**Hand-over note after the visit: linear stage for a rental fleet**

The customer hires out small gantries and pick-and-place rigs to packing firms and trade schools. It needs a belt-driven linear stage, sold without a motor. Hirers re-site the stages, swap motors, run into the ends and seldom oil anything. With its dealers, it expects 3,000 a year.

**Work**
- 300 mm of stroke.
- 15 kg lying or 5 kg upright, with the load's centre up to 50 mm off the mounting face.
- 0.6 m/s with a stepper, 1.2 m/s with a servo.
- Return to position within 0.1 mm.
- No damage when 15 kg meets an end at 0.3 m/s.
- Indoors, in carton dust.

**Room**
- Within 600 mm long and 140 mm wide, without the motor.
- Load face at most 70 mm above the bed.
- At most 3 kg without motor and loose kit.

**What it must fit**
- Stepper: NEMA 23, 38.1 mm spigot, holes on a 47.14 mm square, 8 mm shaft 21 mm long, 1.27 N m.
- Servo: 60 mm frame, 50 mm spigot, holes on a 70 mm circle, 14 mm shaft 30 mm long, 1.27 N m rated and 3.8 N m peak.
- The motor must be able to go on either side of either end.
- Tool plates: four M5 on 71 x 64 mm.
- Their clips and nuts for 20-series profile, slot 6, must fit along both sides.
- End sensing by a slotted optical switch with a 5 mm gap and two fixing holes 7 mm apart.

Each stage ships ready for the stepper. The box also holds what the servo needs, spare supports and one switch.

We machine and assemble in-house, and also weld and bend sheet. Regular suppliers cover forgings, mouldings, castings, pressings, gears, extrusions, sintered and turned parts, springs, plating and standard drive components.

**Design reasoning**

**What the belt has to pull**

I start with the upright case, because the motor is fixed. Five kilograms plus about 0.4 kg of carriage weighs 54 N, at a round 10 N/kg. A pulley with 25 teeth of 3 mm pitch moves the load 75 mm a turn at a radius of 11.94 mm, so 1.27 N m gives 106 N and leaves 52 N for friction and acceleration. Forty teeth would give 66 N and leave only 12 N. Eighteen teeth would pull harder, but 0.6 m/s would then take 667 rpm, where a stepper has lost much of its torque. With 25 teeth it takes 480 rpm, and the servo's 1.2 m/s takes 960 rpm. No reducer is needed.

The servo's 3.8 N m peak sets the strength: 3.8 / 0.01194 = 318 N. I plan to preload each belt run to 160 N. A short run then sees up to 480 N and the shaft about 640 N. But when the servo's peak drives the carriage away from the motor end, the short run goes slack. Either the preload and these sums must rise, or the servo be held to 160 x 0.01194 = 1.9 N m. The belt is HTD 3M, 15 mm wide, polyurethane with steel cords, because stretch goes straight into the positioning error. Its maker must still confirm 480 N for the belt and its six gripped teeth.

**A low load face on a 40 mm rail**

Two 8 mm rods held only at their ends are the simplest guide. Over 420 mm, with 75 N at the middle of each, they sag 75 x 420³ / (48 x 205,000 x 201) = 2.8 mm. That is no guide. A size 15 ball rail with its block stands 24 mm high. On a 40 mm profile and 8 mm feet it reaches 72 mm before any carriage plate, past the 70 mm limit. A 12 mm miniature block is low enough, but its 27 mm and the belt's 15 mm don't fit side by side on 40 mm.

So the profile carries the rods along their whole length, 32 mm apart, in seats that open outward. Four grooved track rollers run on them from outside. The belt's upper run lies between the rods, its pitch line within 0.5 mm of their centres, so its pull hardly tips the carriage. The lower run returns through the profile's hollow. The load face comes 60.5 mm above the bed.

The profile is a 6063-T6 extrusion, which gives rod seats, slot 6 on both sides, the belt passage and the screw ports in one section. The seats are extruded with their upper jaws leaning back 10 degrees. The rods go in from the side and rolls close the jaws, leaving a 7.4 mm mouth that an 8 mm rod can't leave. The price is service: a worn rod means a new rail.

The rollers stand 46 mm apart along the rail on one side and 44.5 mm on the other. With 15 kg lying, each carries 37.5 N. At the servo's peak the payload's inertia is 310 N, acting 68 mm above the rods, which adds 310 x 68 / 44.5 / 2 = 237 N to the worst roller. The groove touches the rod 30 degrees from level, so the contact force is 274 / sin 30 = 550 N. The roller's static rating is 820 N, but that is a radial figure and this load also tilts the roller, so it needs a test. Two rollers are fixed. The other two hang on eccentric bushes with 0.75 mm of throw, which take out the play. Oiled felts between the rollers wipe the rods and are refilled through tapped holes from above.

**Ends that open on the shaft**

Each pulley runs between two 26 mm guide flanges. These can't pass through a 24 mm bearing seat, so a one-piece housing would have to be built up around its shaft. I split the housing through the pulley's axis. Shaft, pulley and both 6901 bearings drop in as one unit, and the cap closes over them. Lips keep the bearings in with 0.2 mm of float, so there are no circlips.

At 6,000 of each half a year, die casting in A380 pays. It asks for draft, and for stock where the sides, joint and seats are machined. Body and cap are dowelled, then faced and bored together, and must stay a pair. Belt tension presses the body against the rail.

Both sides of both housings have the same 20 mm register and three M4 threads. Turning the drive shaft round, or swapping it with the idler shaft, puts the motor at any of the four places.

Each bearing takes about 320 N, against a static rating near 1.4 kN. The shaft is 303 stainless. At its 11.6 mm relief, 3.8 N m gives 16T / πd³ = 12 MPa. Bending at its 4 mm cross hole, 640 x 30.8 / 4 / 138 = 36 MPa, is small even if the notch trebles it, so bearings and coupling set its size. The idler pulley's two M4 set screws bear on flats, but have only about 3 mm of aluminium thread. On the drive pulley they would be the weak point: upright, the 5 kg would hang on these threads even with the motor's brake on. So its second hole is drilled out to 4 mm, and a spring pin through it and the shaft carries the torque. At the servo's peak the pin takes 3.8 / 0.007 = 543 N. That is 71 MPa in shear on its 7.7 mm², and 45 MPa on the 3 mm of pulley around it.

A single-disc clamp coupling has no backlash: 2.5 N m for the stepper, 5 N m for the servo. It accepts almost no offset. Each motor flange is a die casting whose spigot is machined true to the motor's pilot, within a 0.03 mm zone. The fitter tightens the coupling first, through a window, and the motor's screws last. The stepper's plate is 56 mm square about an axis 31 mm above the bed, so it clears the bed by 3 mm. On feet under 5 mm thick it would foul the bed; they are 8 mm.

**Tension inside the carriage**

A sliding idler could tension the belt, but the two ends would then differ and the motor could go at only one of them. I tension inside the carriage. Each belt end lies on six teeth of a wedge-shaped grip, drawn into a clamp under the deck. One M4 pulls grip and clamp inward by up to 4 mm, and two low-head M4 lock them from above. Under those heads the deck is only 1.6 mm thick, so they are tightened to 0.8 N m and no more: 0.8 / (0.2 x 0.004) = 1,000 N on about 6.5 mm² is 154 MPa, and the deck yields at 240.

The carriage is a 6061-T6 extrusion, milled for rollers and clamps. Solid shoulders in front of the clamps meet four TPU bumpers, so the bumpers never strike the belt clamps. The load at 0.3 m/s brings 15.4 x 0.3² / 2 = 0.7 J. I estimate that two bumpers take 1.2 J. A motor that drives on adds up to 106 x 0.006 = 0.6 J, or 1.9 J with the servo, and that is too much for them: they must grow, or the torque be limited. A crash at 0.6 m/s brings 2.8 J, which they don't take, so the user's controller must brake the load first; the switches, 1.15 mm before the bumpers, act too late.

Feet and sensor plates are sawn from extrusions and fixed with hammer nuts, which drop into the slot anywhere. A bent stainless flag on the carriage passes through the switch, so the switch's lead never moves. It is the only cable we supply.

**Order of building**

The rods are rolled in and the finished carriage runs on from one end. Then come bumpers and housing bodies, shafts, the 972 mm belt and the caps. The belt ends are gripped, tensioned and locked, and motor flange, coupling, feet, plates and flag follow. A hirer can change bumpers, belt or motor without taking the rods out.

**Against the brief**

- Stroke: met, 304 mm between bumpers for 300.
- Payload lying: 37.5 N a roller at rest. To be tested at the servo's peak.
- Payload upright: met on force at low speed, 54 N of 106 N. It needs a motor with a brake. Neither motor is listed with one, so the customer must be asked.
- Speed: 480 and 960 rpm. To be tested with the stepper's torque at that speed.
- Return within 0.1 mm: to be tested. A full step of 1.8 degrees is 0.375 mm, so the stepper's driver must microstep.
- End blow at 0.3 m/s: not met if the motor drives on; otherwise to be tested, on the rollers too, since the load's centre lies 59 mm above the bumpers.
- Dust: sealed bearings and felts, but no bellows. To be tested, also with the felts left unoiled.
- Length: met, 529 mm over the stepper flange and 531 mm with the servo's, of 600.
- Width: met, 119 of 140 mm.
- Load face: met, 60.5 of 70 mm.
- Mass: about 2.4 kg by estimate. To be weighed.
- Motor faces, tool plate and slot 6: met, with 38.18 and 50.03 mm bores, holes on a 47.14 mm square and a 70 mm circle, four M5 on 71 x 64 mm and a 6.2 mm slot mouth. All four motor places: met with either motor.
- End sensing: met at one end after setting, with the one switch in the box; the other end needs a second. The plates leave us 300 mm apart. Two switches that face outward, with their beams 6.35 mm beyond the plates' middles, meet the 11 mm flag 300 + 2 x 6.35 - 11 = 301.7 mm of travel apart. With the plates at 277 mm it would be 279 mm, too short for the full stroke. The drive-end foot stands far enough out to leave its plate room. The flag sits at the carriage's idler end, because a switch right beside the motor flange has no room for its lead. If the motor goes to the other end on the flag's side, flag, plates and feet change ends too.
- Box contents: met. There are a servo flange and coupling, two short feet, two more sensor plates and one switch. None of these, nor a motor, could be fitted without screws, so a bag goes in as well, at a small cost per stage. It isn't drawn. It holds ten M5 x 8 screws with hammer nuts for the loose feet and plates, two M3 x 6 for the switch, and four M4 x 12 for either motor, which leave 6.5 mm for the motor's own flange.

The servo flange carries the servo's holes only. With the NEMA 23 holes as well, one of its points would reach about 8 mm below the feet, and the motor would have to stand beyond the bed's edge, or the feet be packed up. The stepper has its own flange, and the servo's 60 mm square clears the bed by 31 - 60 / 2 = 1 mm.

design.py (build123d, millimetres) builds the pieces and their assembly, and ends with product, the parts list, where each made piece names the folder of its shop programs. Its other words: bodies: what moves as one, the first standing still; joins: how the copies of a body hold; joints: a tree, each at 0 in the pose drawn; flexible: thin and springy; stops: copies that meet at the end of a range; couples: gears, screws, belts and cables; cables: drawn only; order: each copy with the way it comes from, and how far; show: about six seconds of the product at work; set: formed after fitting; along: threaded on before the wire is fixed; beside: lies by the product; in_place: wound, tied or threaded where it sits; carries: the load of its use; yearly: how many are made in a year; spec: the ratings, loads, sizes and flows of such a product; tools: tool points with their payload; harnesses: wires and cables with their ends, holds and runs, cut to length; tolerances: datums, sizes and fits that matter, by piece. Part 1 of 2:

FILE: design.py
"""Belt-driven linear stage, 40 mm profile, 300 mm stroke, sold without a motor, with its loose kit beside it."""
import math

from build123d import *


# Threads: pitch, tap drill, clearance hole
PITCH = {3: 0.5, 4: 0.7, 5: 0.8}
CORE = {3: 2.5, 4: 3.3, 5: 4.2}
CLEAR = {3: 3.4, 4: 4.5, 5: 5.5}
LEAD_IN = 0.3
STOCK = 0.5  # left on die castings where they are machined
DRAFT, CORE_DRAFT, CAST_R = 1, 2, 0.8

# Profile and rods; heights count from the profile's underside
RAIL_L, RAIL_W, RAIL_H = 420, 40, 39.8
RAIL_WALL = 1.8
RAIL_EDGE_R = 0.4
ROD_D, ROD_Y, ROD_Z = 8, 16, 34.5
ROD_L = RAIL_L - 1  # shut in between the housings
RIDGE_Y, RIDGE_CHAMFER = 17.5, 1.5
JAW_OPEN = 10  # degrees by which each seat's upper jaw leans back as extruded: a mouth of 8.35
LEDGE_Z, NECK_Z = 26, 28
LINE_Z, LINE_DEEP = 24, 0.6
CHANNEL_W, CHANNEL_Z = 21, 26.6
SLOT_Z, SLOT_OPEN, SLOT_LIP, SLOT_W, SLOT_DEEP, SLOT_BEVEL = 12.5, 6.2, 1.8, 10.8, 6.3, 2.2  # T-slot, slot 6 of the 20 series
PASSAGE_W = 24  # the belt's return run
PORT_Y, PORT_BOSS, PORT_TAP = 6, 8, 14  # screw ports, closed all round so that the threads can't spread them

# Belt and pulleys: HTD 3M, 75 mm a turn
BELT_PITCH, BELT_W, BELT_BACK, BELT_LAND = 3, 15, 0.8, 0.38
BELT_TOOTH = [(0.35, 1.15), (0.75, 0.75), (0.95, 0)]  # half a tooth: from its middle, below the land
TEETH = 25
LEAD = TEETH * BELT_PITCH
PITCH_R = LEAD / (2 * math.pi)
PULLEY_W, GROOVE_DEEP, GROOVE_MOUTH, GROOVE_ROOT, GROOVE_R = 17, 1.28, 2.1, 1.7, 0.8
BEARING_BORE, BEARING_D, BEARING_W, BEARING_RING = 12, 24, 6, 15.8  # 6901, sealed, clearance C3
RING_BORE = BEARING_BORE - 0.004  # the middle of ISO 492's 0/-0.008
SHAFT_D, SHAFT_CHAMFER = BEARING_BORE + 0.006, 0.5  # ground to k5
STUB_D, SHAFT_OUT = BEARING_BORE - 0.01, 47  # g6 for the coupling; it ends 2 short of a servo's 30 mm shaft
PULLEY_BORE = 14  # reamed H7
BARREL_D, BARREL_CHAMFER = PULLEY_BORE - 0.02, 0.2  # the shaft's middle, which carries pulley and flanges
SHOULDER_Y, RELIEF_D, RELIEF_W = 12.4, 11.6, 1  # the bearings are pressed home against the barrel's ends
SHAFT_END = SHOULDER_Y + BEARING_W
GUIDE_D, GUIDE_T, GUIDE_HUB_D, GUIDE_L, GUIDE_BORE = 26, 1.2, 16, 3.8, BARREL_D - 0.03  # pulley flanges, pressed on
FLAT_L, FLAT_DEEP = 4.5, 0.8  # under the set screws
SET_ANGLES, SET_L = (0, 90), 4  # the set screws end below the belt's teeth
PIN_D, PIN_L, PIN_WALL, PIN_SLIT, PIN_OUT = 4, 16, 0.8, 0.4, 10  # spring pin through the drive shaft, in its pulley's second hole, which is drilled out

# End housings: X points away from the rail, the origin lies on the pulley's axis in the seam
HOUSING_L, HOUSING_W, HOUSING_H, HOUSING_R = 27, RAIL_W, 46, 2
HOUSING_CAST_W = 41.5
AXIS_X, AXIS_Z = RAIL_L / 2 + HOUSING_L, HOUSING_H / 2
HOUSING_WALL = 3.5
END_WALL, END_WALL_R = 5, 2  # the body's wall against the rail, which leads a blow on the bumpers into the screws
ROOM_W, ROOM_H, ROOM_R, CAP_ROOM_H, CAP_ROOM_R = 26, 39, 8, 32, 9
# Body and cap are dowelled and screwed together, then faced and bored as one, and stay a pair
EYE_D, SEAT_D, END_FLOAT = 20, BEARING_D + 0.01, 0.2  # seats H7; the lips leave the bearings this float
SEAT_Y = SHAFT_END + END_FLOAT / 2
DOWEL_D, DOWEL_L, DOWEL_IN, DOWEL_DRILL, DOWEL_RUN_OUT, DOWEL_LEAD = 2.5, 8, 5, 2.3, 0.8, 0.2  # ISO 2338
DOWEL_Y, DOWEL_Z = 17, -14.4  # both below the axis, so that the cap fits one way up only
DOWEL_TIGHT, DOWEL_SLIP = (DOWEL_D - 0.02, DOWEL_IN), (DOWEL_D + 0.01, DOWEL_L - DOWEL_IN + 0.5)  # reamed in body and cap: across, deep
TIE_Y, TIE_Z = 15.5, 19
MOUNT_HOLES = [(20, 0), (-15, 13), (-15, -13)]  # M4 for a motor flange, on both sides
WINDOW_W, WINDOW_H, WINDOW_Z = PULLEY_W + 2.5, 6, 11.5  # the belt passes clear, also when it runs against a pulley flange
KEY_L, KEY_H, KEY_PLAY = 2, 3.5, 0.3  # lugs that locate it in the profile
ENTRY_L, ENTRY_H = 6, 8.6  # notch at the end of each T-slot
CAP_L, CAP_SEAT, NOSE_TOP, NOSE_LOW, CHIN_X, NOSE_R = 27, 7, 3, -15, 19, 3
NOTCH_Y, NOTCH_Z, NOTCH_R = 11.5, 14.5, 3.5
FLUTE_PITCH, FLUTE_W, FLUTE_DEEP = 7.5, 1, 0.4
LABEL_W, LABEL_H, LABEL_Z, LABEL_DEEP = 35, 9, -6, 0.3

# Carriage: the origin is the middle of the load face
CAR_X, CAR_Z = 1.5, 52.5
CAR_L, CAR_W, CAR_H, CAR_R, CAR_EDGE_R, CAR_CHAMFER = 98, 78, 27, 2, 1, 1.5
TUNNEL_W, DECK_T = 42, 12
BAND_W, CAR_FLUTE_PITCH = 36, 6.5
CROSS_X, CROSS_W, CROSS_DEEP, CROSS_R, CROSS_HOLE_Y = 20.5, 10, 0.8, 2.5, 13
LOAD_HOLE, LOAD_TAP, OIL_HOLE = (35.5, 32), 10, (10, 28)  # M5; the inner four also feed the felts
ROLLER_X, ROLLER_Y = 23, 27.5
ROLLER_BORE, ROLLER_D, ROLLER_W, ROLLER_RING = 5, 17, 8, 8.6
ARCH_R, ARCH_ANGLE = 4.3, 30  # gothic-arch groove
TROUGH_W, TROUGH_Z = 19, -11.5  # room for the rollers
SPACER_D, SPACER_NOSE_D, SPACER_NOSE, SPACER_BORE = 15, 8, 0.6, 5.1
ROLLER_Z = ROD_Z - CAR_Z
SPACER_L = TROUGH_Z - ROLLER_Z - ROLLER_W / 2
BUSH_HEAD_D, BUSH_HEAD_T, BUSH_SEAT_D, BUSH_HOLE = 14.5, 2, 15, 10
BUSH_SINK = 0.3  # the heads lie below the load face, so that the payload bears on the carriage alone
BUSH_SEAT_DEEP = BUSH_HEAD_T + BUSH_SINK
BUSH_D, BUSH_L, BUSH_THROW = BUSH_HOLE - 0.04, 11 - BUSH_SINK, 0.75
BUSH_KEY, BUSH_KEY_DEEP, BUSH_PILOT_DEEP = 6, 2.5, 3.5
FELT_L, FELT_T, FELT_R, FELT_SQUEEZE = 24, 10, 1, 1
FELT_W = ROLLER_Y + TROUGH_W / 2 - ROD_Y - ROD_D / 2 + FELT_SQUEEZE
LOCK_X, LOCK_Y, LOCK_HEAD_W, LOCK_SINK, TAKE_UP = 40, 13.5, 8, 2.9, 4
LOCK_L, LOCK_HEAD_H = 8, 2.8  # DIN 7984 M4

# Belt clamp and grip: the origin lies in the carriage's end face, level with the clamp's top.
# The clamp slides in a closed bay, behind two shoulders of the carriage that meet the bumpers.
GRIP_W, GRIP_T, GRIP_SCREW_Y, DRAW_Z = 20, 5, 7, -4
GRIP_TAP, DRAW_TAP = 8, 16
NOSE_L, NOSE_H, GRIP_NOSE_R = 3, 2.5, 1.2
EAR_L, CLAMP_W, CLAMP_H, CLAMP_Z, CLAMP_R, CLAMP_PLAY = 16, 35, 20.5, -4.5, 3.5, 0.2
CLAMP_EAR = DECK_T + CLAMP_Z
HEAD_H = CLAMP_EAR + 0.5
BAY_X, SHOULDER_X = CAR_L / 2 - GRIP_T - EAR_L - TAKE_UP, CAR_L / 2 - GRIP_T + CLAMP_PLAY
# The grip's toothed tongue is a wedge. Its screws draw it home on a ramp, which bears it from end to end and squeezes the belt under the tunnel's roof.
TONGUE_W, TONGUE_T, GRIP_TEETH, WEDGE_ANGLE, BELT_SQUEEZE, RAMP_STOCK = 15.4, 3, 6, 4, 0.15, 0.2
CLAMP_L = GRIP_TEETH * BELT_PITCH + 1
SLIT_W, SLIT_H, SLIT_R, SLIT_CLEAR = 16, 4.6, 1.6, 3  # the belt is fed through it, over the tongue's teeth
CORD_Z = AXIS_Z + PITCH_R - CAR_Z - CLAMP_Z  # the belt's pitch line
ROOF_Z, LAND_Z = CORD_Z + BELT_BACK - BELT_SQUEEZE, CORD_Z - BELT_LAND
TONGUE_X, TONGUE_Z, SLIT_Z = -GRIP_T - CLAMP_L, LAND_Z - TONGUE_T, LAND_Z + SLIT_CLEAR - SLIT_H / 2
HEEL_Z = TONGUE_Z - CLAMP_L * math.tan(math.radians(WEDGE_ANGLE))
BELT_L = 4 * AXIS_X + LEAD - CAR_L + 2 * GRIP_T + CLAMP_L + GRIP_TEETH * BELT_PITCH  # from grip to grip

BUMPER_L, BUMPER_W, BUMPER_H, BUMPER_R = 9, 9, 6.5, 2.5
STEM_D, STEM_L, BARB_D, BARB_L, BARB_DEPTHS = 3.5, 6, 3.8, 1.2, (1.8, 3.8)  # in a 3.3 hole
STROKE = RAIL_L - 2 * BUMPER_L - CAR_L

FLAG_X, FLAG_W, FLAG_T, FLAG_R, FLAG_CORNER = 41.5, 11, 1, 1, 1.5
FLAG_TOP, FLAG_STEP_Z, FLAG_STEP, FLAG_TAB = -3, -23, 6.5, 13
FLAG_HOLES_Z, FLAG_TAP = (-9, -16), 6
FLAG_LOW = SLOT_Z - CAR_Z - FLAG_T / 2  # its tab runs level with the T-slot, through the sensor's gap

FOOT_XS = (-127, 168)
FOOT_L, FOOT_W, FOOT_T, FOOT_R, FOOT_EDGE_R = 72, 80, 8, 4, 1
FOOT_WALL, FOOT_H, FOOT_ROOT_R, FOOT_WALL_R = 3, 25, 3.5, 5
FOOT_GAP, FOOT_RAW_GAP = RAIL_W + 0.1, RAIL_W - 0.6  # extruded narrow, milled to suit each lot of rail
FOOT_RELIEF_W, FOOT_RELIEF = 20, 0.5
FOOT_HOLE_IN, FOOT_SCREW_IN, SHORT_FOOT_L = 5, 12, 58

# Feet and sensor plates stand as delivered; the user slides them along the T-slot to suit the bed and the stroke
PLATE_XS = (-191.5, 108.5)  # two switches, facing outward, then act just beyond the rated stroke
PLATE_L, PLATE_W, PLATE_T, PLATE_R, PLATE_HOLE_X, PLATE_SINK_D = 30, 13, 3, 1, 9, 6.3
TAB_L, TAB_W, TAB_T, TAB_R = 3.5, SLOT_OPEN - 0.3, 1.5, 1.5
TENON_H, TENON_GAP = 1.6, 25  # under the tab and the far end; they key the plate in the T-slot, clear of its nut

# Motor flanges: Z runs from the housing to the motor, the windows face along X
FLANGE_L, FLANGE_T, FLANGE_FLOOR, FLANGE_SEAT, FLANGE_TURN = 59, 5.5, 4.5, 3, 45
FLANGE_DRAFT, FLANGE_CORE_DRAFT = 0.7, 1.3
SPIGOT_D, SPIGOT_L, FLANGE_HOLE = EYE_D - 0.05, 1.2, 15
SPIGOT_POSITION = 0.03  # the zone of its axis, about the axis of the motor's pilot
TUBE_D, TUBE_EDGE_R, ACCESS_D = 50, 3, 7.4
TUBE_L = FLANGE_L - FLANGE_T
TUBE_FLARE = TUBE_L * math.tan(math.radians(FLANGE_DRAFT))
NEMA_SIDE, NEMA_R, NEMA_PILOT, NEMA_HOLES, PILOT_DEEP = 56, 2, 38.18, 47.14, 4  # NEMA 23, whose spigot is 38.05 to 38.15
PORTHOLE_W, PORTHOLE_L, PORTHOLE_Z, PORTHOLE_R = 19, 45, 29, 3.5
# The servo's flange has no NEMA 23 holes: a point for them would reach 8 below the soles of the feet
STAR_SIDE, STAR_TIP, STAR_TUBE_D, STAR_EDGE_R, STAR_PORTHOLE_W = 60, 40, 55, 1, 20
STAR_PAD_W, STAR_PAD_OUT, STAR_PAD_R = 26, 28, 2  # at the plate
STAR_SEAT_D, STAR_RELIEF, STAR_SEAT_R = 50, 0.8, 0.5  # a raised seat bears on the housing alone, and the tube passes over the rail's side
SERVO_PILOT, SERVO_PCD, SERVO_SHAFT_D = 50.03, 70, 14  # 60 mm servo: spigot 50 h7, shaft 14 x 30

COUPLING_D, HUB_L, HUB_R, COUPLING_GAP, COUPLING_Y, MOTOR_SHAFT_D = 32, 16, 4, 2, -49, 8
HUB_SLIT, HUB_COLLAR, HUB_SCREW_X, HUB_SCREW_SEAT, HUB_BOLT_R, HUB_BOLT_D = 0.8, 8, 11, 4, 11.5, 4
DIMPLE_D, DIMPLE_DEEP, DIMPLE_IN, DIMPLE_ANGLES = 2, 1.5, 6, (211, 239)  # balancing holes in each hub
COUPLING_TURN = 200  # the shaft hub's screw faces the upper window
DISC_D, DISC_BORE, DISC_T, DISC_WASHER_D = 31, 15, 0.8, 6  # a servo's shaft passes through the disc and ends 1 short of the other hub

SENSOR_L, SENSOR_W, SENSOR_EAR, SENSOR_EAR_T, SENSOR_BODY_T = 22.2, 13.6, 6.7, 3, 7
SENSOR_H, SENSOR_FORK_L, SENSOR_GAP, SENSOR_HOLES, SENSOR_HOLE_D = 15.4, 6, 5, 7, 3.5
CABLE_D, COIL_A, COIL_B, COIL_TURNS, COIL_LAYER, COIL_STEPS = 2.6, 42, 35, 4.3, 2.6, 30  # its lead, coiled
CABLE_ENTRY = [(-21, -44.5, 2), (-12, -44.5, 1.5), (-4, -43, 1.5), (5, -40.5, 1.5), (14, -36.5, 1.5), (22, -31.5, 1.5)]
CABLE_TAIL = [((-8, 34, 4.5), 170), ((-33, 55, 0.8), 115)]

# Hammer nut for slot 6: it drops in anywhere along the slot, and its screw turns it a quarter
NUT_L, NUT_W, NUT_T, NUT_BEVEL, NUT_RIB, NUT_R = 10, 5.8, 3.1, 1, 1.3, 2.6

KIT_FEET = [(-255, -106, 73), (-277, -174, 73)]
KIT_PLATES = [(-208, -194, 159), (-214, -214, 159)]
KIT_COUPLING = (-69, -173, 4)
KIT_STAR = (9, -194, 45)
KIT_SENSOR = (-199, -144, -100)
KIT_COIL = (-149, -161, -42)

UP = (Align.CENTER, Align.CENTER, Align.MIN)
DOWN = (Align.CENTER, Align.CENTER, Align.MAX)
SIDES = (-1, 1)


def slope(angle):
    return math.tan(math.radians(angle))


def corners(x, y):
    return [(i * x, j * y) for i in SIDES for j in SIDES]


def mirrored(half):
    """A whole outline from its right half."""
    return half + [(-u, v) for u, v in reversed(half)]


def drafted(plane, w, h, r, length, angle, end_r=0):
    """A block with round corners that stands on the plane and narrows by the draft angle."""
    more = max(-length * slope(angle), 0)  # a block that widens is drawn back from its far end
    with BuildPart() as block:
        with BuildSketch(Plane(plane.offset(length).origin, plane.x_dir, -plane.z_dir) if more else plane):
            RectangleRounded(w + 2 * more, h + 2 * more, r + more)
        extrude(amount=length, taper=abs(angle))
        if end_r:
            fillet(block.faces().sort_by(Axis(plane.origin, plane.z_dir))[-1].edges(), end_r)
    return block.part


def across(x, way, y=0, z=0):
    """A plane square to X, facing that way, with its first axis along Y."""
    return Plane((x, y, z), x_dir=(0, 1, 0), z_dir=(way, 0, 0))


def blind_hole(d, deep, core, run_out, lead_in=0):
    """A tapped or reamed hole that points down Z, with the drill's run-out and point under it."""
    r, end = core / 2, deep + run_out
    with BuildPart() as hole:
        with BuildSketch(Plane.XZ):
            Polygon((0, 0), (0, -end - r / slope(59)), (r, -end), (r, -deep), (d / 2, -deep), (d / 2, 0), align=None)
        revolve()
        if lead_in:
            Cone(d / 2, d / 2 + lead_in, lead_in, align=DOWN)
    return hole.part


def blind_thread(d, deep):
    return blind_hole(d, deep, CORE[d], 3 * PITCH[d])


# ---------------------------------------------------------------- rail

PORTS = [(s * y, z) for y, z in ((TIE_Y, AXIS_Z - TIE_Z), (PORT_Y, AXIS_Z)) for s in SIDES]


def profile_section():
    """With the seats rolled shut on the rods."""
    side, wall = RAIL_W / 2, CHANNEL_W / 2
    lip, floor = side - SLOT_LIP, side - SLOT_DEEP
    slot = [(side, SLOT_OPEN / 2), (lip, SLOT_OPEN / 2), (lip, SLOT_W / 2), (floor + SLOT_BEVEL, SLOT_W / 2), (floor, SLOT_W / 2 - SLOT_BEVEL)]
    shelf, roof = SLOT_Z + SLOT_W / 2 + RAIL_WALL, CHANNEL_Z - RAIL_WALL
    inner = side - RAIL_WALL - LINE_DEEP / 2
    with BuildSketch() as section:
        Polygon(*mirrored([
            (side, 0), *[(y, SLOT_Z - v) for y, v in slot], *[(y, SLOT_Z + v) for y, v in reversed(slot)],
            (side, LINE_Z - LINE_DEEP), (side - LINE_DEEP, LINE_Z), (side, LINE_Z + LINE_DEEP),
            (side, LEDGE_Z), (RIDGE_Y, NECK_Z), (RIDGE_Y, RAIL_H),
            (wall + RIDGE_CHAMFER, RAIL_H), (wall, RAIL_H - RIDGE_CHAMFER), (wall, CHANNEL_Z)]), align=None)
        Polygon(*mirrored([
            (PASSAGE_W / 2, RAIL_WALL), (PASSAGE_W / 2, shelf), (inner, shelf), (inner, roof),
            (RIDGE_Y - RAIL_WALL, CHANNEL_Z), (RIDGE_Y - RAIL_WALL, NECK_Z), (wall + RAIL_WALL, NECK_Z), (wall + RAIL_WALL, roof)]),
            align=None, mode=Mode.SUBTRACT)
        fillet(section.vertices(), RAIL_EDGE_R)
        with Locations(*PORTS[2:]):
            Circle(PORT_BOSS / 2)
            Rectangle(PORT_BOSS, CHANNEL_Z - AXIS_Z, align=(Align.CENTER, Align.MIN))
        with Locations((0, CHANNEL_Z)):
            Rectangle(2 * PORT_Y + PORT_BOSS, RAIL_WALL, align=(Align.CENTER, Align.MIN), mode=Mode.SUBTRACT)
        with Locations(*PORTS):
            Circle(CORE[4] / 2, mode=Mode.SUBTRACT)
        with Locations(*[(s * ROD_Y, ROD_Z) for s in SIDES]):
            Circle(ROD_D / 2, mode=Mode.SUBTRACT)
    return section.sketch


def open_section():
    """As extruded: the rods are laid in from the side, and form rolls then shut the jaws and coin their lips onto them."""
    shut, root = profile_section(), (ROD_Y - ROD_D / 2, ROD_Z)
    with BuildSketch() as jaw:
        add(Pos(*root).inverse() * shut)
        with Locations((-RAIL_WALL, 0)):
            Rectangle(ROD_D, ROD_D, align=Align.MIN, mode=Mode.INTERSECT)
    with BuildSketch() as jaws:
        with Locations(root):
            add(jaw.sketch, rotation=JAW_OPEN)
        mirror(about=Plane.YZ)
    with BuildSketch() as section:
        add(shut)
        with Locations((0, ROD_Z)):
            Rectangle(RAIL_W, ROD_D, align=(Align.CENTER, Align.MIN), mode=Mode.SUBTRACT)
        add(jaws.sketch)
    return section.sketch


def tapped_profile(section):
    with BuildPart() as profile:
        extrude(Plane.YZ * section, amount=RAIL_L / 2, both=True)
        for s in SIDES:
            with BuildSketch(Plane.YZ.offset(s * RAIL_L / 2)):
                with Locations(*PORTS):
                    Circle(4 / 2)
            extrude(amount=-s * PORT_TAP, mode=Mode.SUBTRACT)
    return profile.part


def make_profile():
    return tapped_profile(profile_section())


def make_guide_rod():
    with BuildPart() as rod:
        Cylinder(ROD_D / 2, ROD_L)
        chamfer(rod.edges().filter_by(GeomType.CIRCLE), SHAFT_CHAMFER)
    return rod.part


# ---------------------------------------------------------------- end housings

DOWELS = [(s * DOWEL_Y, DOWEL_Z) for s in SIDES]


def housing_top(x):
    """Half the housing's height at that distance from the seam."""
    return HOUSING_H / 2 - abs(x) * slope(DRAFT)


def housing_shell(way, length):
    return drafted(across(-way * STOCK, way), HOUSING_CAST_W, HOUSING_H + 2 * STOCK * slope(DRAFT), HOUSING_R, length + STOCK, DRAFT)


def housing_flutes():
    """Three V-grooves that run along the top, over the nose and back underneath."""
    rim, root = housing_side(-FLUTE_DEEP), housing_side(FLUTE_DEEP)
    with BuildPart() as flute:
        Box(3 * HOUSING_L, 1.5 * FLUTE_W, 2 * HOUSING_H)
        loft([Plane.XZ.offset(-FLUTE_W) * rim, Plane.XZ * root, Plane.XZ.offset(FLUTE_W) * rim], ruled=True, mode=Mode.SUBTRACT)
    with BuildPart() as flutes:
        with GridLocations(0, FLUTE_PITCH, 1, 3):
            add(flute.part)
    return flutes.part


def housing_side(inset):
    """The outline of body and cap together, seen along the pulley's axis."""
    back = -2 * HOUSING_L
    with BuildSketch() as side:
        Polygon((back, -housing_top(back)), (0, -housing_top(0)), (CHIN_X, -housing_top(CHIN_X)), (CAP_L, NOSE_LOW),
                (CAP_L, NOSE_TOP), (CAP_SEAT, housing_top(CAP_SEAT)), (0, housing_top(0)), (back, housing_top(back)), align=None)
        if inset:
            offset(amount=-inset, kind=Kind.INTERSECTION)
        fillet(side.vertices().group_by(Axis.X)[-1], max(NOSE_R - inset, 1.5))
    return side.sketch


def bearing_room(stock):
    """Both bearing seats, and the eyes in the lips outside them."""
    r = BEARING_D / 2 - stock if stock else SEAT_D / 2
    lean = BEARING_D / 2 * slope(CORE_DRAFT) * bool(stock)
    with BuildPart() as room:
        with BuildSketch() as section:
            Polygon((0, -SEAT_Y + stock - lean), (r, -SEAT_Y + stock), (r, SEAT_Y - stock), (0, SEAT_Y - stock + lean), align=None)
            if stock:
                fillet(section.vertices().group_by(Axis.X)[-1], CAST_R)
            Rectangle(EYE_D / 2 - stock, HOUSING_CAST_W + 2, align=(Align.MIN, Align.CENTER))
        revolve(axis=Axis.Y)
    return room.part


def housing_machining():
    """What is milled off both halves: the sides, the bearing seats, and the flange's tapped holes."""
    seats = bearing_room(0)
    with BuildPart() as cut:
        add(seats)
        with Locations(*[(0, s * (HOUSING_W / 2 + 1), 0) for s in SIDES]):
            Box(4 * HOUSING_L, 2, 2 * HOUSING_H)
        with BuildSketch(Plane.XZ):
            with Locations(*MOUNT_HOLES):
                Circle(4 / 2)
        extrude(amount=HOUSING_W / 2 + 1, both=True)
    return cut.part


def housing_body_hollows():
    """The pulley's room, the bearing seats as cast and the belt's two windows."""
    floor = END_WALL - HOUSING_L
    room = drafted(across(STOCK, -1), ROOM_W, ROOM_H, ROOM_R, STOCK - floor, CORE_DRAFT, END_WALL_R)
    windows = [drafted(across(floor, -1, z=s * WINDOW_Z), WINDOW_W, WINDOW_H, 1.5, END_WALL, 2 * CORE_DRAFT) for s in SIDES]
    return [room, bearing_room(STOCK), *windows]


def housing_body_casting():
    shell, flutes, hollows = housing_shell(-1, HOUSING_L), housing_flutes(), housing_body_hollows()
    entries = [drafted(across(-HOUSING_L, 1, s * HOUSING_W / 2, SLOT_Z - AXIS_Z), 2 * (SLOT_DEEP - 1), ENTRY_H, 1.5, ENTRY_L, 2 * CORE_DRAFT) for s in SIDES]
    keys = [drafted(across(-HOUSING_L, -1, z=z + KEY_PLAY + KEY_H / 2 - AXIS_Z), w - 2 * KEY_PLAY, KEY_H, 1, KEY_L, 2 * CORE_DRAFT)
            for w, z in ((CHANNEL_W, CHANNEL_Z), (PASSAGE_W, RAIL_WALL))]
    with BuildPart() as casting:
        add([shell, *keys])
        for cut in (*hollows, flutes, *entries):
            add(cut, mode=Mode.SUBTRACT)
    return casting.part


def make_housing_body():
    casting, machining = housing_body_casting(), housing_machining()
    dowel_hole = blind_hole(*DOWEL_TIGHT, DOWEL_DRILL, DOWEL_RUN_OUT, DOWEL_LEAD)
    with BuildPart() as body:
        add(casting)
        split(bisect_by=Plane.YZ, keep=Keep.BOTTOM)
        add(machining, mode=Mode.SUBTRACT)
        # The lower screws pass on into the profile; the upper holes are tapped, and take the bumpers at their far end
        for y, z, d, deep in ((PORT_Y, 0, CLEAR[4], HOUSING_L), (TIE_Y, -TIE_Z, CLEAR[4], HOUSING_L),
                              (TIE_Y, TIE_Z, CORE[4], HOUSING_L), (TIE_Y, TIE_Z, 4, PORT_TAP)):
            with BuildSketch(Plane.YZ):
                with Locations(*[(s * y, z) for s in SIDES]):
                    Circle(d / 2)
            extrude(amount=-deep, mode=Mode.SUBTRACT)
        with Locations(*[across(0, 1, y, z) for y, z in DOWELS]):
            add(dowel_hole, mode=Mode.SUBTRACT)
    return body.part


def housing_cap_hollows():
    inside = housing_side(HOUSING_WALL)
    core = drafted(across(-STOCK, 1), ROOM_W, CAP_ROOM_H, CAP_ROOM_R, CAP_L, CORE_DRAFT)
    with BuildPart() as room:
        add(core)
        extrude(Plane.XZ * inside, amount=HOUSING_W, both=True, mode=Mode.INTERSECT)
        fillet(room.edges(Select.NEW), CAST_R)
    return [room.part, bearing_room(STOCK)]


def housing_cap_casting():
    shell, flutes, hollows, outside = housing_shell(1, CAP_L + 1), housing_flutes(), housing_cap_hollows(), housing_side(0)
    notches = [drafted(across(CAP_SEAT, 1, y, z), 20, 20, NOTCH_R, CAP_L, -DRAFT) for y, z in corners(NOTCH_Y + 10, NOTCH_Z + 10)]
    with BuildPart() as grooves:
        add(flutes)
        with Locations((CAP_L, 0, LABEL_Z)):
            Box(4, LABEL_W, LABEL_H + 4, mode=Mode.SUBTRACT)
    with BuildPart() as casting:
        add(shell)
        extrude(Plane.XZ * outside, amount=HOUSING_W, both=True, mode=Mode.INTERSECT)
        for cut in (*hollows, grooves.part, *notches):
            add(cut, mode=Mode.SUBTRACT)
        with BuildSketch(across(CAP_L, 1, z=LABEL_Z)):
            SlotOverall(LABEL_W, LABEL_H)
        extrude(amount=-LABEL_DEEP, mode=Mode.SUBTRACT)
    return casting.part


def make_housing_cap():
    casting, machining = housing_cap_casting(), housing_machining()
    dowel_hole = blind_hole(*DOWEL_SLIP, DOWEL_DRILL, DOWEL_RUN_OUT, DOWEL_LEAD)
    with BuildPart() as cap:
        add(casting)
        split(bisect_by=Plane.YZ, keep=Keep.TOP)
        add(machining, mode=Mode.SUBTRACT)
        with BuildSketch(Plane.YZ):
            with Locations(*corners(TIE_Y, TIE_Z)):
                Circle(CLEAR[4] / 2)
        extrude(amount=CAP_SEAT, mode=Mode.SUBTRACT)
        with Locations(*[across(0, -1, y, z) for y, z in DOWELS]):
            add(dowel_hole, mode=Mode.SUBTRACT)
    return cap.part


def make_bumper():
    """The stem points down Z into the housing; Y is up in the product."""
    low = RAIL_H + 0.1 - AXIS_Z - TIE_Z
    with BuildPart() as bumper:
        for z in (0, BUMPER_L):
            less = z * slope(DRAFT)
            with BuildSketch(Plane.XY.offset(z)) as section:
                with Locations((0, low + BUMPER_H / 2)):
                    Rectangle(BUMPER_W - 2 * less, BUMPER_H - 2 * less)
                fillet(section.vertices().group_by(Axis.Y)[-1], BUMPER_R)
                fillet(section.vertices().group_by(Axis.Y)[0], 1)
        loft(ruled=True)
        fillet(bumper.edges().group_by(Axis.Z)[-1], 0.6)
        Cylinder(STEM_D / 2, STEM_L, align=DOWN)
        chamfer(bumper.edges().group_by(Axis.Z)[0], 0.6)
        with Locations(*[(0, 0, -deep) for deep in BARB_DEPTHS]):
            Cone(STEM_D / 2, BARB_D / 2, BARB_L, align=DOWN)
    return bumper.part


# ---------------------------------------------------------------- drive

GROOVE_START = 90 - 180 / TEETH  # a tooth of each pulley stands on top
PIN_WAY = Rot(0, 0, SET_ANGLES[1]) * Rot(0, 90, 0)


def belt_groove():
    """One HTD 3M groove, its mouth at the origin, sunk toward -X."""
    with BuildSketch() as groove:
        Polygon((0.3, GROOVE_MOUTH / 2), (-GROOVE_DEEP, GROOVE_ROOT / 2), (-GROOVE_DEEP, -GROOVE_ROOT / 2), (0.3, -GROOVE_MOUTH / 2), align=None)
        fillet(groove.vertices().group_by(Axis.X)[0], GROOVE_R)
    return groove.sketch


def pulley_section():
    groove = belt_groove()
    with BuildSketch() as section:
        Circle(PITCH_R - BELT_LAND)
        with PolarLocations(PITCH_R - BELT_LAND, TEETH, GROOVE_START):
            add(groove, mode=Mode.SUBTRACT)
    return section.sketch


def make_pulley():
    section = pulley_section()
    with BuildPart() as pulley:
        extrude(section, amount=PULLEY_W / 2, both=True)
        Hole(PULLEY_BORE / 2)
        chamfer(pulley.edges().filter_by(GeomType.CIRCLE).filter_by(lambda e: abs(e.radius - PULLEY_BORE / 2) < 0.01), LEAD_IN)
        for angle in SET_ANGLES:
            with BuildSketch(Plane.YZ.rotated((0, 0, angle))):
                Circle(4 / 2)
            extrude(amount=PITCH_R, mode=Mode.SUBTRACT)
    return pulley.part


def make_pulley_flange():
    """Pressed on the shaft's barrel, the two hold the pulley between them and guide the belt."""
    with BuildPart() as flange:
        Cylinder(GUIDE_D / 2, GUIDE_T, align=UP)
        Cylinder(GUIDE_HUB_D / 2, GUIDE_L, align=UP)
        Hole(GUIDE_BORE / 2)
        chamfer(flange.edges().group_by(Axis.Z)[0].sort_by(SortBy.LENGTH)[0], LEAD_IN)
    return flange.part


def shaft(out):
    with BuildPart() as bar:
        Cylinder(BARREL_D / 2, 2 * SHOULDER_Y)
        chamfer(bar.edges().filter_by(GeomType.CIRCLE), BARREL_CHAMFER)
        Cylinder(SHAFT_D / 2, 2 * SHAFT_END)
        Cylinder(STUB_D / 2, out, align=UP)
        ends = bar.edges().group_by(Axis.Z)
        chamfer(ends[0] + ends[-1], SHAFT_CHAMFER)
        for s in SIDES:  # reliefs for the grinding wheel
            with BuildSketch(Plane.XY.offset(s * SHOULDER_Y)):
                Circle(BARREL_D / 2)
                Circle(RELIEF_D / 2, mode=Mode.SUBTRACT)
            extrude(amount=s * RELIEF_W, mode=Mode.SUBTRACT)
        for angle in SET_ANGLES:
            with BuildSketch(Plane.YZ.rotated((0, 0, angle)).offset(BARREL_D / 2 - FLAT_DEEP)):
                Rectangle(BARREL_D, FLAT_L)
            extrude(amount=1, mode=Mode.SUBTRACT)
        if out > SHAFT_END:  # the drive shaft is drilled through for its pulley's pin
            with Locations(PIN_WAY):
                Cylinder(PIN_D / 2, 2 * PITCH_R, mode=Mode.SUBTRACT)
    return bar.part


def make_drive_shaft():
    return shaft(SHAFT_OUT)


def make_idler_shaft():
    return shaft(SHAFT_END)


def belt_point(s, h):
    """The point s along the pitch line, from the top of the idler toward the drive, and h outside it."""
    way = 1
    if s >= 2 * AXIS_X + LEAD / 2:
        s, way = s - 2 * AXIS_X - LEAD / 2, -1
    turn = max(s - 2 * AXIS_X, 0) / PITCH_R
    return way * (min(s, 2 * AXIS_X) - AXIS_X + (PITCH_R + h) * math.sin(turn)), way * (PITCH_R + h) * math.cos(turn)


def make_belt():
    tooth = [(-u, v) for u, v in reversed(BELT_TOOTH)] + BELT_TOOTH
    count = round((4 * AXIS_X + LEAD) / BELT_PITCH)
    inside = [belt_point((k + 0.5) * BELT_PITCH + u, -BELT_LAND - v) for k in range(count) for u, v in tooth]
    with BuildSketch() as back:
        SlotCenterToCenter(2 * AXIS_X, 2 * (PITCH_R + BELT_BACK))
    band = Face(back.wire(), [Wire.make_polygon(inside)])
    with BuildPart() as belt:
        extrude(Pos(0, 0, -BELT_W / 2) * band, amount=BELT_W, dir=(0, 0, 1))
    return belt.part


def ring(bore, outside, width):
    with BuildPart() as part:
        Cylinder(outside / 2, width, align=UP)
        Hole(bore / 2)
    return part.part


def make_bearing_inner():
    return ring(RING_BORE, BEARING_RING, BEARING_W)


def make_bearing_outer():
    with BuildPart() as outer:
        Cylinder(BEARING_D / 2, BEARING_W, align=UP)
        chamfer(outer.edges().filter_by(GeomType.CIRCLE), LEAD_IN)
        Hole(BEARING_RING / 2 + 0.3)
    return outer.part


def coupling_hub(bore):
    """Z runs outward from the middle of the coupling; the screw closes the slit along Y."""
    end = COUPLING_GAP / 2 + HUB_L
    screw = Plane((HUB_SCREW_X, 0, end - HUB_COLLAR / 2), z_dir=(0, 1, 0))
    with BuildPart() as hub:
        with Locations((0, 0, end)):
            Cylinder(COUPLING_D / 2, HUB_L, align=DOWN)
        fillet(hub.edges().group_by(Axis.Z)[-1], HUB_R)
        Hole(bore / 2)
        with PolarLocations(HUB_BOLT_R, 2, 90):
            Hole(HUB_BOLT_D / 2)
        with Locations((COUPLING_D / 4, 0, end)):
            Box(COUPLING_D, HUB_SLIT, HUB_COLLAR, align=DOWN, mode=Mode.SUBTRACT)
        with Locations((0, -HUB_SLIT / 2, end - HUB_COLLAR)):
            Box(COUPLING_D, COUPLING_D, HUB_SLIT, align=(Align.CENTER, Align.MIN, Align.MAX), mode=Mode.SUBTRACT)
        for start, d, length in ((0, 3, -COUPLING_D), (0, CLEAR[3], COUPLING_D), (HUB_SCREW_SEAT, 6, COUPLING_D)):
            with BuildSketch(screw.offset(start)):
                Circle(d / 2)
            extrude(amount=length, mode=Mode.SUBTRACT)
        with Locations(*[Rot(0, 0, angle) * Pos(COUPLING_D / 2, 0, end - DIMPLE_IN) * Rot(0, 90, 0) for angle in DIMPLE_ANGLES]):
            Hole(DIMPLE_D / 2, DIMPLE_DEEP)
    return hub.part


def make_shaft_hub():
    return coupling_hub(BEARING_BORE)


def make_motor_hub():
    return coupling_hub(MOTOR_SHAFT_D)


def make_servo_hub():
    return coupling_hub(SERVO_SHAFT_D)


def make_coupling_disc():
    with BuildPart() as disc:
        Cylinder(DISC_D / 2, DISC_T)
        Hole(DISC_BORE / 2)
        with PolarLocations(HUB_BOLT_R, 4):
            Cylinder(DISC_WASHER_D / 2, COUPLING_GAP)
        for start, align in ((90, DOWN), (0, UP)):  # two bolts into each hub
            with PolarLocations(HUB_BOLT_R, 2, start):
                Cylinder(HUB_BOLT_D / 2, HUB_L - HUB_COLLAR, align=align)
    return disc.part


# ---------------------------------------------------------------- motor flanges

def turned(points, angle):
    c, s = math.cos(math.radians(angle)), math.sin(math.radians(angle))
    return [(x * c - y * s, x * s + y * c) for x, y in points]


FLANGE_SCREWS = turned(MOUNT_HOLES, FLANGE_TURN)
NEMA_SCREWS = turned(corners(NEMA_HOLES / 2, NEMA_HOLES / 2), FLANGE_TURN)
STAR_SCREWS = [turned([(SERVO_PCD / 2, 0)], 90 * k)[0] for k in range(4)]


def flange_room(pilot):
    """The bore as cast, with a flute down to each screw for its head and the key."""
    top = FLANGE_L + STOCK
    mouth = pilot / 2 - STOCK / 2
    flute = drafted(Plane.XY.offset(FLANGE_SEAT), 1.8 * ACCESS_D, ACCESS_D, ACCESS_D / 2 - 0.1, top - FLANGE_SEAT, -FLANGE_DRAFT)
    with BuildPart() as room:
        with Locations((0, 0, FLANGE_FLOOR)):
            Cone(mouth - (top - FLANGE_FLOOR) * slope(FLANGE_CORE_DRAFT), mouth, top - FLANGE_FLOOR, align=UP)
            fillet(room.edges().group_by(Axis.Z)[0], CAST_R)
            deep = FLANGE_FLOOR + SPIGOT_L
            Cone(FLANGE_HOLE / 2, FLANGE_HOLE / 2 + deep * slope(2 * CORE_DRAFT), deep, align=DOWN)
        with Locations(*[Location((x, y, 0), math.degrees(math.atan2(y, x))) * Pos(-0.4 * ACCESS_D, 0) for x, y in FLANGE_SCREWS]):
            add(flute)
    return room.part


def flange_casting(tube, edge_r, plate, pilot, foot=-STOCK):
    """tube: its section at the plate, from which it narrows by the draft down to its foot."""
    room = flange_room(pilot)
    with BuildPart() as casting:
        extrude(Plane.XY.offset(TUBE_L) * tube, amount=foot - TUBE_L, taper=FLANGE_DRAFT)
        fillet(casting.edges().group_by(Axis.Z)[0], edge_r)
        if foot > 0:
            with BuildSketch(Plane.XY.offset(foot)):
                Circle(STAR_SEAT_D / 2)
            extrude(amount=-foot - STOCK, taper=2 * CORE_DRAFT)
            fillet(casting.faces().filter_by(Plane.XY).sort_by(Axis.Z)[1].inner_wires()[0].edges(), STAR_SEAT_R)
        Cylinder(SPIGOT_D / 2 + STOCK, SPIGOT_L, align=DOWN)
        extrude(Plane.XY.offset(FLANGE_L + STOCK) * plate, amount=-FLANGE_T - STOCK, taper=CORE_DRAFT)
        fillet(casting.faces().filter_by(Plane.XY).sort_by(Axis.Z)[-2].inner_wires()[0].edges(), CAST_R)
        add(room, mode=Mode.SUBTRACT)
    return casting.part


def machined_flange(casting, pilot, window, screws):
    with BuildPart() as flange:
        add(casting)
        split(bisect_by=Plane.XY.offset(FLANGE_L), keep=Keep.BOTTOM)
        with BuildSketch():
            Circle(SERVO_PCD / 2)
            Circle(SPIGOT_D / 2, mode=Mode.SUBTRACT)
        extrude(amount=-SPIGOT_L, mode=Mode.SUBTRACT)
        with Locations((0, 0, FLANGE_L)):
            Hole(pilot / 2, PILOT_DEEP)
            with Locations(*screws):
                Hole(4 / 2, FLANGE_T)
        with Locations(*FLANGE_SCREWS):
            Hole(CLEAR[4] / 2, FLANGE_SEAT)
        with BuildSketch(across(0, 1, z=PORTHOLE_Z)):  # windows, through which the coupling is tightened
            RectangleRounded(window, PORTHOLE_L, PORTHOLE_R)
        extrude(amount=STAR_SIDE, both=True, mode=Mode.SUBTRACT)
    return flange.part


def motor_flange_casting():
    with BuildSketch() as tube:
        Circle(TUBE_D / 2 + TUBE_FLARE)
    with BuildSketch() as plate:
        RectangleRounded(NEMA_SIDE, NEMA_SIDE, NEMA_R, rotation=FLANGE_TURN)
    return flange_casting(tube.sketch, TUBE_EDGE_R, plate.sketch, NEMA_PILOT)


def make_motor_flange():
    return machined_flange(motor_flange_casting(), NEMA_PILOT, PORTHOLE_W, NEMA_SCREWS)


def star_flange_casting():
    """The plate is the servo's square, with blunt points. A flat pad frames each window."""
    with BuildSketch() as tube:
        Circle(STAR_TUBE_D / 2)
        RectangleRounded(2 * STAR_PAD_OUT, STAR_PAD_W, STAR_PAD_R)
        fillet([v for v in tube.vertices() if math.hypot(v.X, v.Y) < STAR_TUBE_D / 2 + 0.01], CAST_R)
    with BuildSketch() as plate:
        Rectangle(STAR_SIDE, STAR_SIDE, rotation=FLANGE_TURN)
        Rectangle(2 * STAR_TIP, 2 * STAR_TIP, mode=Mode.INTERSECT)
        fillet(plate.vertices(), CAST_R)
    return flange_casting(tube.sketch, STAR_EDGE_R, plate.sketch, SERVO_PILOT, STAR_RELIEF)


def make_star_flange():
    return machined_flange(star_flange_casting(), SERVO_PILOT, STAR_PORTHOLE_W, STAR_SCREWS)


# ---------------------------------------------------------------- carriage

def carriage_section():
    with BuildSketch() as section:
        Polygon(*mirrored([(TUNNEL_W / 2, -DECK_T), (TUNNEL_W / 2, -CAR_H), (CAR_W / 2, -CAR_H), (CAR_W / 2, 0)]), align=None)
        fillet(section.vertices(), CAR_EDGE_R)
        with GridLocations(CAR_FLUTE_PITCH, 0, 3, 1):
            Circle(FLUTE_W / 2, mode=Mode.SUBTRACT)
    return section.sketch


def make_carriage():
    section = carriage_section()
    load_hole, draw_hole, flag_hole = blind_thread(5, LOAD_TAP), blind_thread(4, DRAW_TAP), blind_thread(3, FLAG_TAP)
    with BuildPart() as carriage:
        extrude(Plane.YZ * section, amount=CAR_L / 2, both=True)
        with BuildSketch():
            RectangleRounded(CAR_L, CAR_W, CAR_R)
        extrude(amount=-CAR_H, mode=Mode.INTERSECT)
        # Chamfers on the ends, which run out at the fluted band
        for x, y in corners(CAR_L / 2, BAND_W / 2 + CAR_CHAMFER):
            with BuildSketch(Plane.XZ.offset(-y)):
                Polygon((x - CAR_CHAMFER, 0), (x, -CAR_CHAMFER), (x + CAR_CHAMFER, 0), align=None)
            extrude(amount=CAR_W / 2, dir=(0, y, 0), mode=Mode.SUBTRACT)
            with Locations((x, y)):
                Cone(0, CAR_CHAMFER, CAR_CHAMFER, align=DOWN, mode=Mode.SUBTRACT)
        # Cross grooves
        with BuildSketch():
            with GridLocations(2 * CROSS_X, 0, 2, 1):
                RectangleRounded(CROSS_W, BAND_W, CROSS_R)
        extrude(amount=-CROSS_DEEP, mode=Mode.SUBTRACT)
        # Troughs for rollers and felts
        with BuildSketch(Plane.XY.offset(TROUGH_Z)):
            with GridLocations(0, 2 * ROLLER_Y, 1, 2):
                SlotCenterToCenter(2 * ROLLER_X, TROUGH_W)
        extrude(amount=-CAR_H, mode=Mode.SUBTRACT)
        # Bays in which the belt clamps slide, gates between the shoulders for the grips, and the slots of the lock screws
        with BuildSketch(Plane.XY.offset(CLAMP_Z)):
            with GridLocations(SHOULDER_X + BAY_X, 0, 2, 1):
                RectangleRounded(SHOULDER_X - BAY_X, CLAMP_W + 2 * CLAMP_PLAY, CLAMP_R)
            with GridLocations(CAR_L, 0, 2, 1):
                Rectangle(2 * GRIP_T, GRIP_W + 2 * CLAMP_PLAY)
        extrude(amount=-CAR_H, mode=Mode.SUBTRACT)
        for width, deep in ((LOCK_HEAD_W, LOCK_SINK), (CLEAR[4], DECK_T)):
            with BuildSketch():
                with Locations(*corners(LOCK_X - TAKE_UP / 2, LOCK_Y)):
                    SlotCenterToCenter(TAKE_UP, width)
            extrude(amount=-deep, mode=Mode.SUBTRACT)
        # Rollers: eccentric bushes on the far side, M5 on the motor side
        with Locations(*[(s * ROLLER_X, ROLLER_Y) for s in SIDES]):
            CounterBoreHole(BUSH_HOLE / 2, BUSH_SEAT_D / 2, BUSH_SEAT_DEEP, DECK_T)
        with Locations(*[(s * ROLLER_X, -ROLLER_Y) for s in SIDES], *corners(*OIL_HOLE)):
            Hole(5 / 2, DECK_T)
        with Locations(*corners(CROSS_X, CROSS_HOLE_Y)):
            Hole(4 / 2, DECK_T)
        with Locations(*corners(*LOAD_HOLE)):
            add(load_hole, mode=Mode.SUBTRACT)
        with Locations(*[across(s * BAY_X, s, z=CLAMP_Z + DRAW_Z) for s in SIDES]):
            add(draw_hole, mode=Mode.SUBTRACT)
        with Locations(*[Location((s * FLAG_X, -CAR_W / 2, z), (90, 0, 0)) for s in SIDES for z in FLAG_HOLES_Z]):
            add(flag_hole, mode=Mode.SUBTRACT)
    return carriage.part


def make_eccentric_bush():
    """Shorter than the deck is thick, so that the roller's screw clamps it by its head."""
    with BuildPart() as bush:
        Cylinder(BUSH_HEAD_D / 2, BUSH_HEAD_T, align=DOWN)
        Cylinder(BUSH_D / 2, BUSH_L, align=DOWN)
        ends = bush.edges().group_by(Axis.Z)
        chamfer(ends[0] + ends[-1], LEAD_IN)
        with Locations((BUSH_THROW, 0)):
            CounterBoreHole(5 / 2, BUSH_KEY / 2, BUSH_PILOT_DEEP)
        with BuildSketch():
            with Locations((BUSH_THROW, 0)):
                RegularPolygon(BUSH_KEY / 2 + 0.03, 6, major_radius=False)
        extrude(amount=-BUSH_KEY_DEEP, mode=Mode.SUBTRACT)
    return bush.part


def make_roller_spacer():
    with BuildPart() as spacer:
        Cylinder(SPACER_D / 2, SPACER_L - SPACER_NOSE, align=UP)
        Cylinder(SPACER_NOSE_D / 2, SPACER_L, align=UP)
        Hole(SPACER_BORE / 2)
    return spacer.part


def make_roller_inner():
    return ring(ROLLER_BORE, ROLLER_RING, ROLLER_W)


def make_roller_tyre():
    """Each flank of the groove is an arc that touches the rod at the contact angle."""
    off = ARCH_R - ROD_D / 2
    x, z = ROLLER_Y - ROD_Y + off * math.cos(math.radians(ARCH_ANGLE)), off * math.sin(math.radians(ARCH_ANGLE))
    with BuildSketch() as arch:
        with Locations((x, ROLLER_W / 2 + z)):
            Circle(ARCH_R)
        with Locations((x, ROLLER_W / 2 - z)):
            Circle(ARCH_R, mode=Mode.INTERSECT)
    with BuildPart() as tyre:
        with BuildSketch(Plane.XZ):
            Rectangle(ROLLER_D / 2, ROLLER_W, align=Align.MIN)
            add(arch.sketch, mode=Mode.SUBTRACT)
        revolve()
        Hole(ROLLER_RING / 2 + 0.3)
    return tyre.part


def make_oil_felt():
    with BuildPart() as felt:
        with BuildSketch():
            RectangleRounded(FELT_L, FELT_W, FELT_R)
        extrude(amount=FELT_T)
    return felt.part


def clamp_section():
    tunnel = TONGUE_W / 2 + CLAMP_PLAY
    with BuildSketch() as section:
        Polygon(*mirrored([(GRIP_W / 2, -CLAMP_H), (GRIP_W / 2, -CLAMP_EAR), (CLAMP_W / 2, -CLAMP_EAR), (CLAMP_W / 2, 0)]), align=None)
        Polygon(*mirrored([(tunnel, TONGUE_Z + RAMP_STOCK), (tunnel, ROOF_Z)]), align=None, mode=Mode.SUBTRACT)
        fillet(section.vertices(), RAIL_EDGE_R)
    return section.sketch


def make_belt_clamp():
    section, grip_hole = clamp_section(), blind_thread(3, GRIP_TAP)
    with BuildPart() as clamp:
        extrude(Plane.YZ.offset(-GRIP_T) * section, amount=CLAMP_L, dir=(-1, 0, 0))
        with BuildSketch():  # the head, which lies in the carriage's bay
            with Locations((-GRIP_T - EAR_L / 2, 0)):
                Rectangle(2 * CLAMP_L, 2 * CLAMP_W)
                RectangleRounded(EAR_L, CLAMP_W, CLAMP_R, mode=Mode.SUBTRACT)
        extrude(amount=-HEAD_H, mode=Mode.SUBTRACT)
        with BuildSketch(Plane.XZ):  # the ramp
            Polygon((TONGUE_X, TONGUE_Z), (-GRIP_T, HEEL_Z), (-GRIP_T, LAND_Z), (TONGUE_X, LAND_Z), align=None)
        extrude(amount=TONGUE_W / 2 + CLAMP_PLAY, both=True, mode=Mode.SUBTRACT)
        with Locations(across(-GRIP_T, 1, z=DRAW_Z)):
            Hole(CLEAR[4] / 2)
        with Locations(*[across(-GRIP_T, 1, s * GRIP_SCREW_Y, DRAW_Z) for s in SIDES]):
            add(grip_hole, mode=Mode.SUBTRACT)
        with Locations(*[(LOCK_X - CAR_L / 2, s * LOCK_Y) for s in SIDES]):
            Hole(4 / 2)
    return clamp.part

def grip_section():
    """Seen from the side: the toothed wedge, the end plate and its nose."""
    chin, groove = LAND_Z + SLIT_CLEAR, belt_groove()
    with BuildSketch() as section:
        Polygon((TONGUE_X, TONGUE_Z), (-GRIP_T, HEEL_Z), (0, HEEL_Z), (0, chin), (NOSE_L, chin), (NOSE_L, chin + NOSE_H), (0, chin + NOSE_H),
                (0, -CLAMP_PLAY), (-GRIP_T, -CLAMP_PLAY), (-GRIP_T, LAND_Z), (TONGUE_X, LAND_Z), align=None)
        fillet(section.vertices().group_by(Axis.X)[-1], GRIP_NOSE_R)
        fillet(section.vertices().group_by(Axis.X)[0], RAIL_EDGE_R)
        with Locations((TONGUE_X + CLAMP_L / 2, LAND_Z)), GridLocations(BELT_PITCH, 0, GRIP_TEETH, 1):
            add(groove, rotation=90, mode=Mode.SUBTRACT)
    return section.sketch


def make_belt_grip():
    section = grip_section()
    with BuildPart() as grip:
        extrude(Plane.XZ * section, amount=GRIP_W / 2, both=True)
        with Locations(*[(-GRIP_T, s * (TONGUE_W + GRIP_W) / 2) for s in SIDES]):
            Box(CLAMP_L, GRIP_W, 2 * CAR_H, align=(Align.MAX, Align.CENTER, Align.CENTER), mode=Mode.SUBTRACT)
        with BuildSketch(Plane.YZ):
            with Locations((0, SLIT_Z)):
                RectangleRounded(SLIT_W, SLIT_H, SLIT_R)
            with Locations((0, DRAW_Z)):
                Circle(CLEAR[4] / 2)
            with Locations(*[(s * GRIP_SCREW_Y, DRAW_Z) for s in SIDES]):
                Circle(CLEAR[3] / 2)
        extrude(amount=-GRIP_T, mode=Mode.SUBTRACT)
    return grip.part


def make_flag():
    """The origin lies on the carriage's top edge, above the screws."""
    t, out = FLAG_T, -FLAG_STEP
    inner = [(-t, FLAG_STEP_Z), (out, FLAG_STEP_Z - t), (out, FLAG_LOW + t)]
    outer = [(0, FLAG_STEP_Z - t), (out - t, FLAG_STEP_Z), (out - t, FLAG_LOW)]
    tip = out - t + FLAG_TAB
    with BuildPart() as flag:
        with BuildSketch(Plane.YZ) as section:
            Polygon((0, FLAG_TOP), (-t, FLAG_TOP), inner[0], outer[1], outer[2], (tip, FLAG_LOW), (tip, FLAG_LOW + t), inner[2], inner[1], outer[0], align=None)
            for bends, radius in ((inner, FLAG_R), (outer, FLAG_R + t)):
                fillet([v for v in section.vertices() if any(math.dist((v.X, v.Y), p) < 0.01 for p in bends)], radius)
        extrude(amount=FLAG_W / 2, both=True)
        fillet(flag.edges().filter_by(Axis.Y).group_by(Axis.Z)[-1], FLAG_CORNER)
        fillet(flag.edges().filter_by(Axis.Z).group_by(Axis.Z)[0], FLAG_CORNER)
        with BuildSketch(Plane.XZ):
            with Locations(*[(0, z) for z in FLAG_HOLES_Z]):
                Circle(CLEAR[3] / 2)
        extrude(amount=t, mode=Mode.SUBTRACT)
    return flag.part


# ---------------------------------------------------------------- feet and sensor

def foot_section():
    wall = FOOT_GAP / 2 + FOOT_WALL
    with BuildSketch() as section:
        Polygon(*mirrored([(FOOT_W / 2, 0), (FOOT_W / 2, FOOT_T), (wall, FOOT_T), (wall, FOOT_H), (FOOT_RAW_GAP / 2, FOOT_H), (FOOT_RAW_GAP / 2, FOOT_T),
                           (FOOT_RELIEF_W / 2 + FOOT_RELIEF, FOOT_T), (FOOT_RELIEF_W / 2, FOOT_T - FOOT_RELIEF)]), align=None)
        fillet([v for v in section.vertices() if math.dist((abs(v.X), v.Y), (wall, FOOT_T)) < 0.01], FOOT_ROOT_R)
        fillet([v for v in section.vertices() if abs(v.X) > FOOT_W / 2 - 0.01 or v.Y > FOOT_H - 0.01], FOOT_EDGE_R)
    return section.sketch


def foot_holes(length):
    return corners(length / 2 - FOOT_HOLE_IN, FOOT_W / 2 - FOOT_HOLE_IN)


def make_foot(length=FOOT_L):
    section = foot_section()
    with BuildPart() as foot:
        extrude(Plane.YZ * section, amount=length / 2, both=True)
        with Locations((0, 0, FOOT_T)):
            Box(length, FOOT_GAP, FOOT_H, align=UP, mode=Mode.SUBTRACT)
        with BuildSketch():
            RectangleRounded(length, FOOT_W, FOOT_R)
        extrude(amount=FOOT_H, mode=Mode.INTERSECT)
        with BuildSketch(Plane.XZ):
            RectangleRounded(length, 2 * FOOT_H, FOOT_WALL_R)
            with Locations(*[(s * (length / 2 - FOOT_SCREW_IN), FOOT_T + SLOT_Z) for s in SIDES]):
                Circle(CLEAR[5] / 2, mode=Mode.SUBTRACT)
        extrude(amount=FOOT_W, both=True, mode=Mode.INTERSECT)
        with Locations(*foot_holes(length)):
            Hole(CLEAR[5] / 2)
    return foot.part


def make_short_foot():
    return make_foot(SHORT_FOOT_L)


def plate_section():
    with BuildSketch() as section:
        Polygon(*mirrored([(TAB_W / 2, -TENON_H), (TAB_W / 2, 0), (PLATE_W / 2, 0), (PLATE_W / 2, PLATE_T)]), align=None)
        fillet(section.vertices().group_by(Axis.Y)[0], RAIL_EDGE_R)
    return section.sketch


def make_sensor_plate():
    section = plate_section()
    with BuildPart() as plate:
        extrude(Plane.YZ.offset(-PLATE_L / 2) * section, amount=PLATE_L + TAB_L, dir=(1, 0, 0))
        with BuildSketch():
            RectangleRounded(PLATE_L, PLATE_W, PLATE_R)
            with Locations((PLATE_L / 2, 0)):
                RectangleRounded(2 * TAB_L, TAB_W, TAB_R)
        extrude(amount=PLATE_T, both=True, mode=Mode.INTERSECT)
        with Locations((PLATE_L / 2, 0, TAB_T)):
            Box(TAB_L, PLATE_W, PLATE_T, align=(Align.MIN, Align.CENTER, Align.MIN), mode=Mode.SUBTRACT)
        Box(TENON_GAP, PLATE_W, TENON_H, align=DOWN, mode=Mode.SUBTRACT)
        with Locations(*[(s * PLATE_HOLE_X, 0, PLATE_T) for s in SIDES]):
            CounterSinkHole(CLEAR[5] / 2, PLATE_SINK_D / 2, counter_sink_angle=90)
        with GridLocations(0, SENSOR_HOLES, 1, 2):  # M3 for the sensor
            Hole(3 / 2)
    return plate.part


def make_sensor():
    """The origin lies between its two holes; the lead leaves along X."""
    start = (Align.MIN, Align.CENTER, Align.MIN)
    with BuildPart() as sensor:
        with Locations((-SENSOR_EAR / 2, 0)):
            Box(SENSOR_L, SENSOR_W, SENSOR_EAR_T, align=start)
        with Locations((SENSOR_EAR / 2, 0)):
            Box(SENSOR_L - SENSOR_EAR, SENSOR_W, SENSOR_BODY_T, align=start)
            Box(SENSOR_FORK_L, SENSOR_W, SENSOR_H, align=start)
        with Locations((0, 0, SENSOR_BODY_T)):
            Box(SENSOR_L, SENSOR_GAP, SENSOR_H, align=start, mode=Mode.SUBTRACT)
        chamfer(sensor.edges().group_by(Axis.Z)[-1], 0.5)
        with GridLocations(0, SENSOR_HOLES, 1, 2):
            Hole(SENSOR_HOLE_D / 2)
    return sensor.part


# ---------------------------------------------------------------- fasteners

CAP_HEAD = {3: (5.5, 2.5), 4: (7, 3), 5: (8.5, 4)}  # ISO 4762: across, key
BUTTON_HEAD = {3: (5.7, 1.65, 2), 4: (7.6, 2.2, 2.5)}  # ISO 7380: across, high, key


def cap_screw(d, length, high=None):
    (head, key), high = CAP_HEAD[d], high or d
    with BuildPart() as screw:
        Cylinder(head / 2, high, align=UP)
        Cylinder(d / 2, length, align=DOWN)
        ends = screw.edges().group_by(Axis.Z)
        chamfer(ends[0] + ends[-1], d / 10)
        with BuildSketch(Plane.XY.offset(high)):
            RegularPolygon(key / 2, 6, major_radius=False)
        extrude(amount=-0.55 * high, mode=Mode.SUBTRACT)
    return screw.part


def button_screw(d, length):
    head, high, key = BUTTON_HEAD[d]
    with BuildPart() as screw:
        with BuildSketch(Plane.XZ):
            with BuildLine():
                rim, crown = (head / 2, 0.15 * high), (0.65 * key, high)
                Polyline(crown, (0, high), (0, -length), (0.4 * d, -length), (d / 2, 0.1 * d - length), (d / 2, 0), (head / 2, 0), rim)
                RadiusArc(rim, crown, -head / 2)
            make_face()
        revolve()
        with BuildSketch(Plane.XY.offset(high)):
            RegularPolygon(key / 2, 6, major_radius=False)
        extrude(amount=-0.6 * high, mode=Mode.SUBTRACT)
    return screw.part


def make_set_screw():
    with BuildPart() as screw:
        Cylinder(4 / 2, SET_L, align=DOWN)
        chamfer(screw.edges().group_by(Axis.Z)[0], 0.5)
        with BuildSketch():
            RegularPolygon(1, 6, major_radius=False)
        extrude(amount=-SET_L / 2, mode=Mode.SUBTRACT)
    return screw.part


def make_dowel():
    with BuildPart() as dowel:
        Cylinder(DOWEL_D / 2, DOWEL_L, align=UP)
        chamfer(dowel.edges().filter_by(GeomType.CIRCLE), DOWEL_D / 10)
    return dowel.part
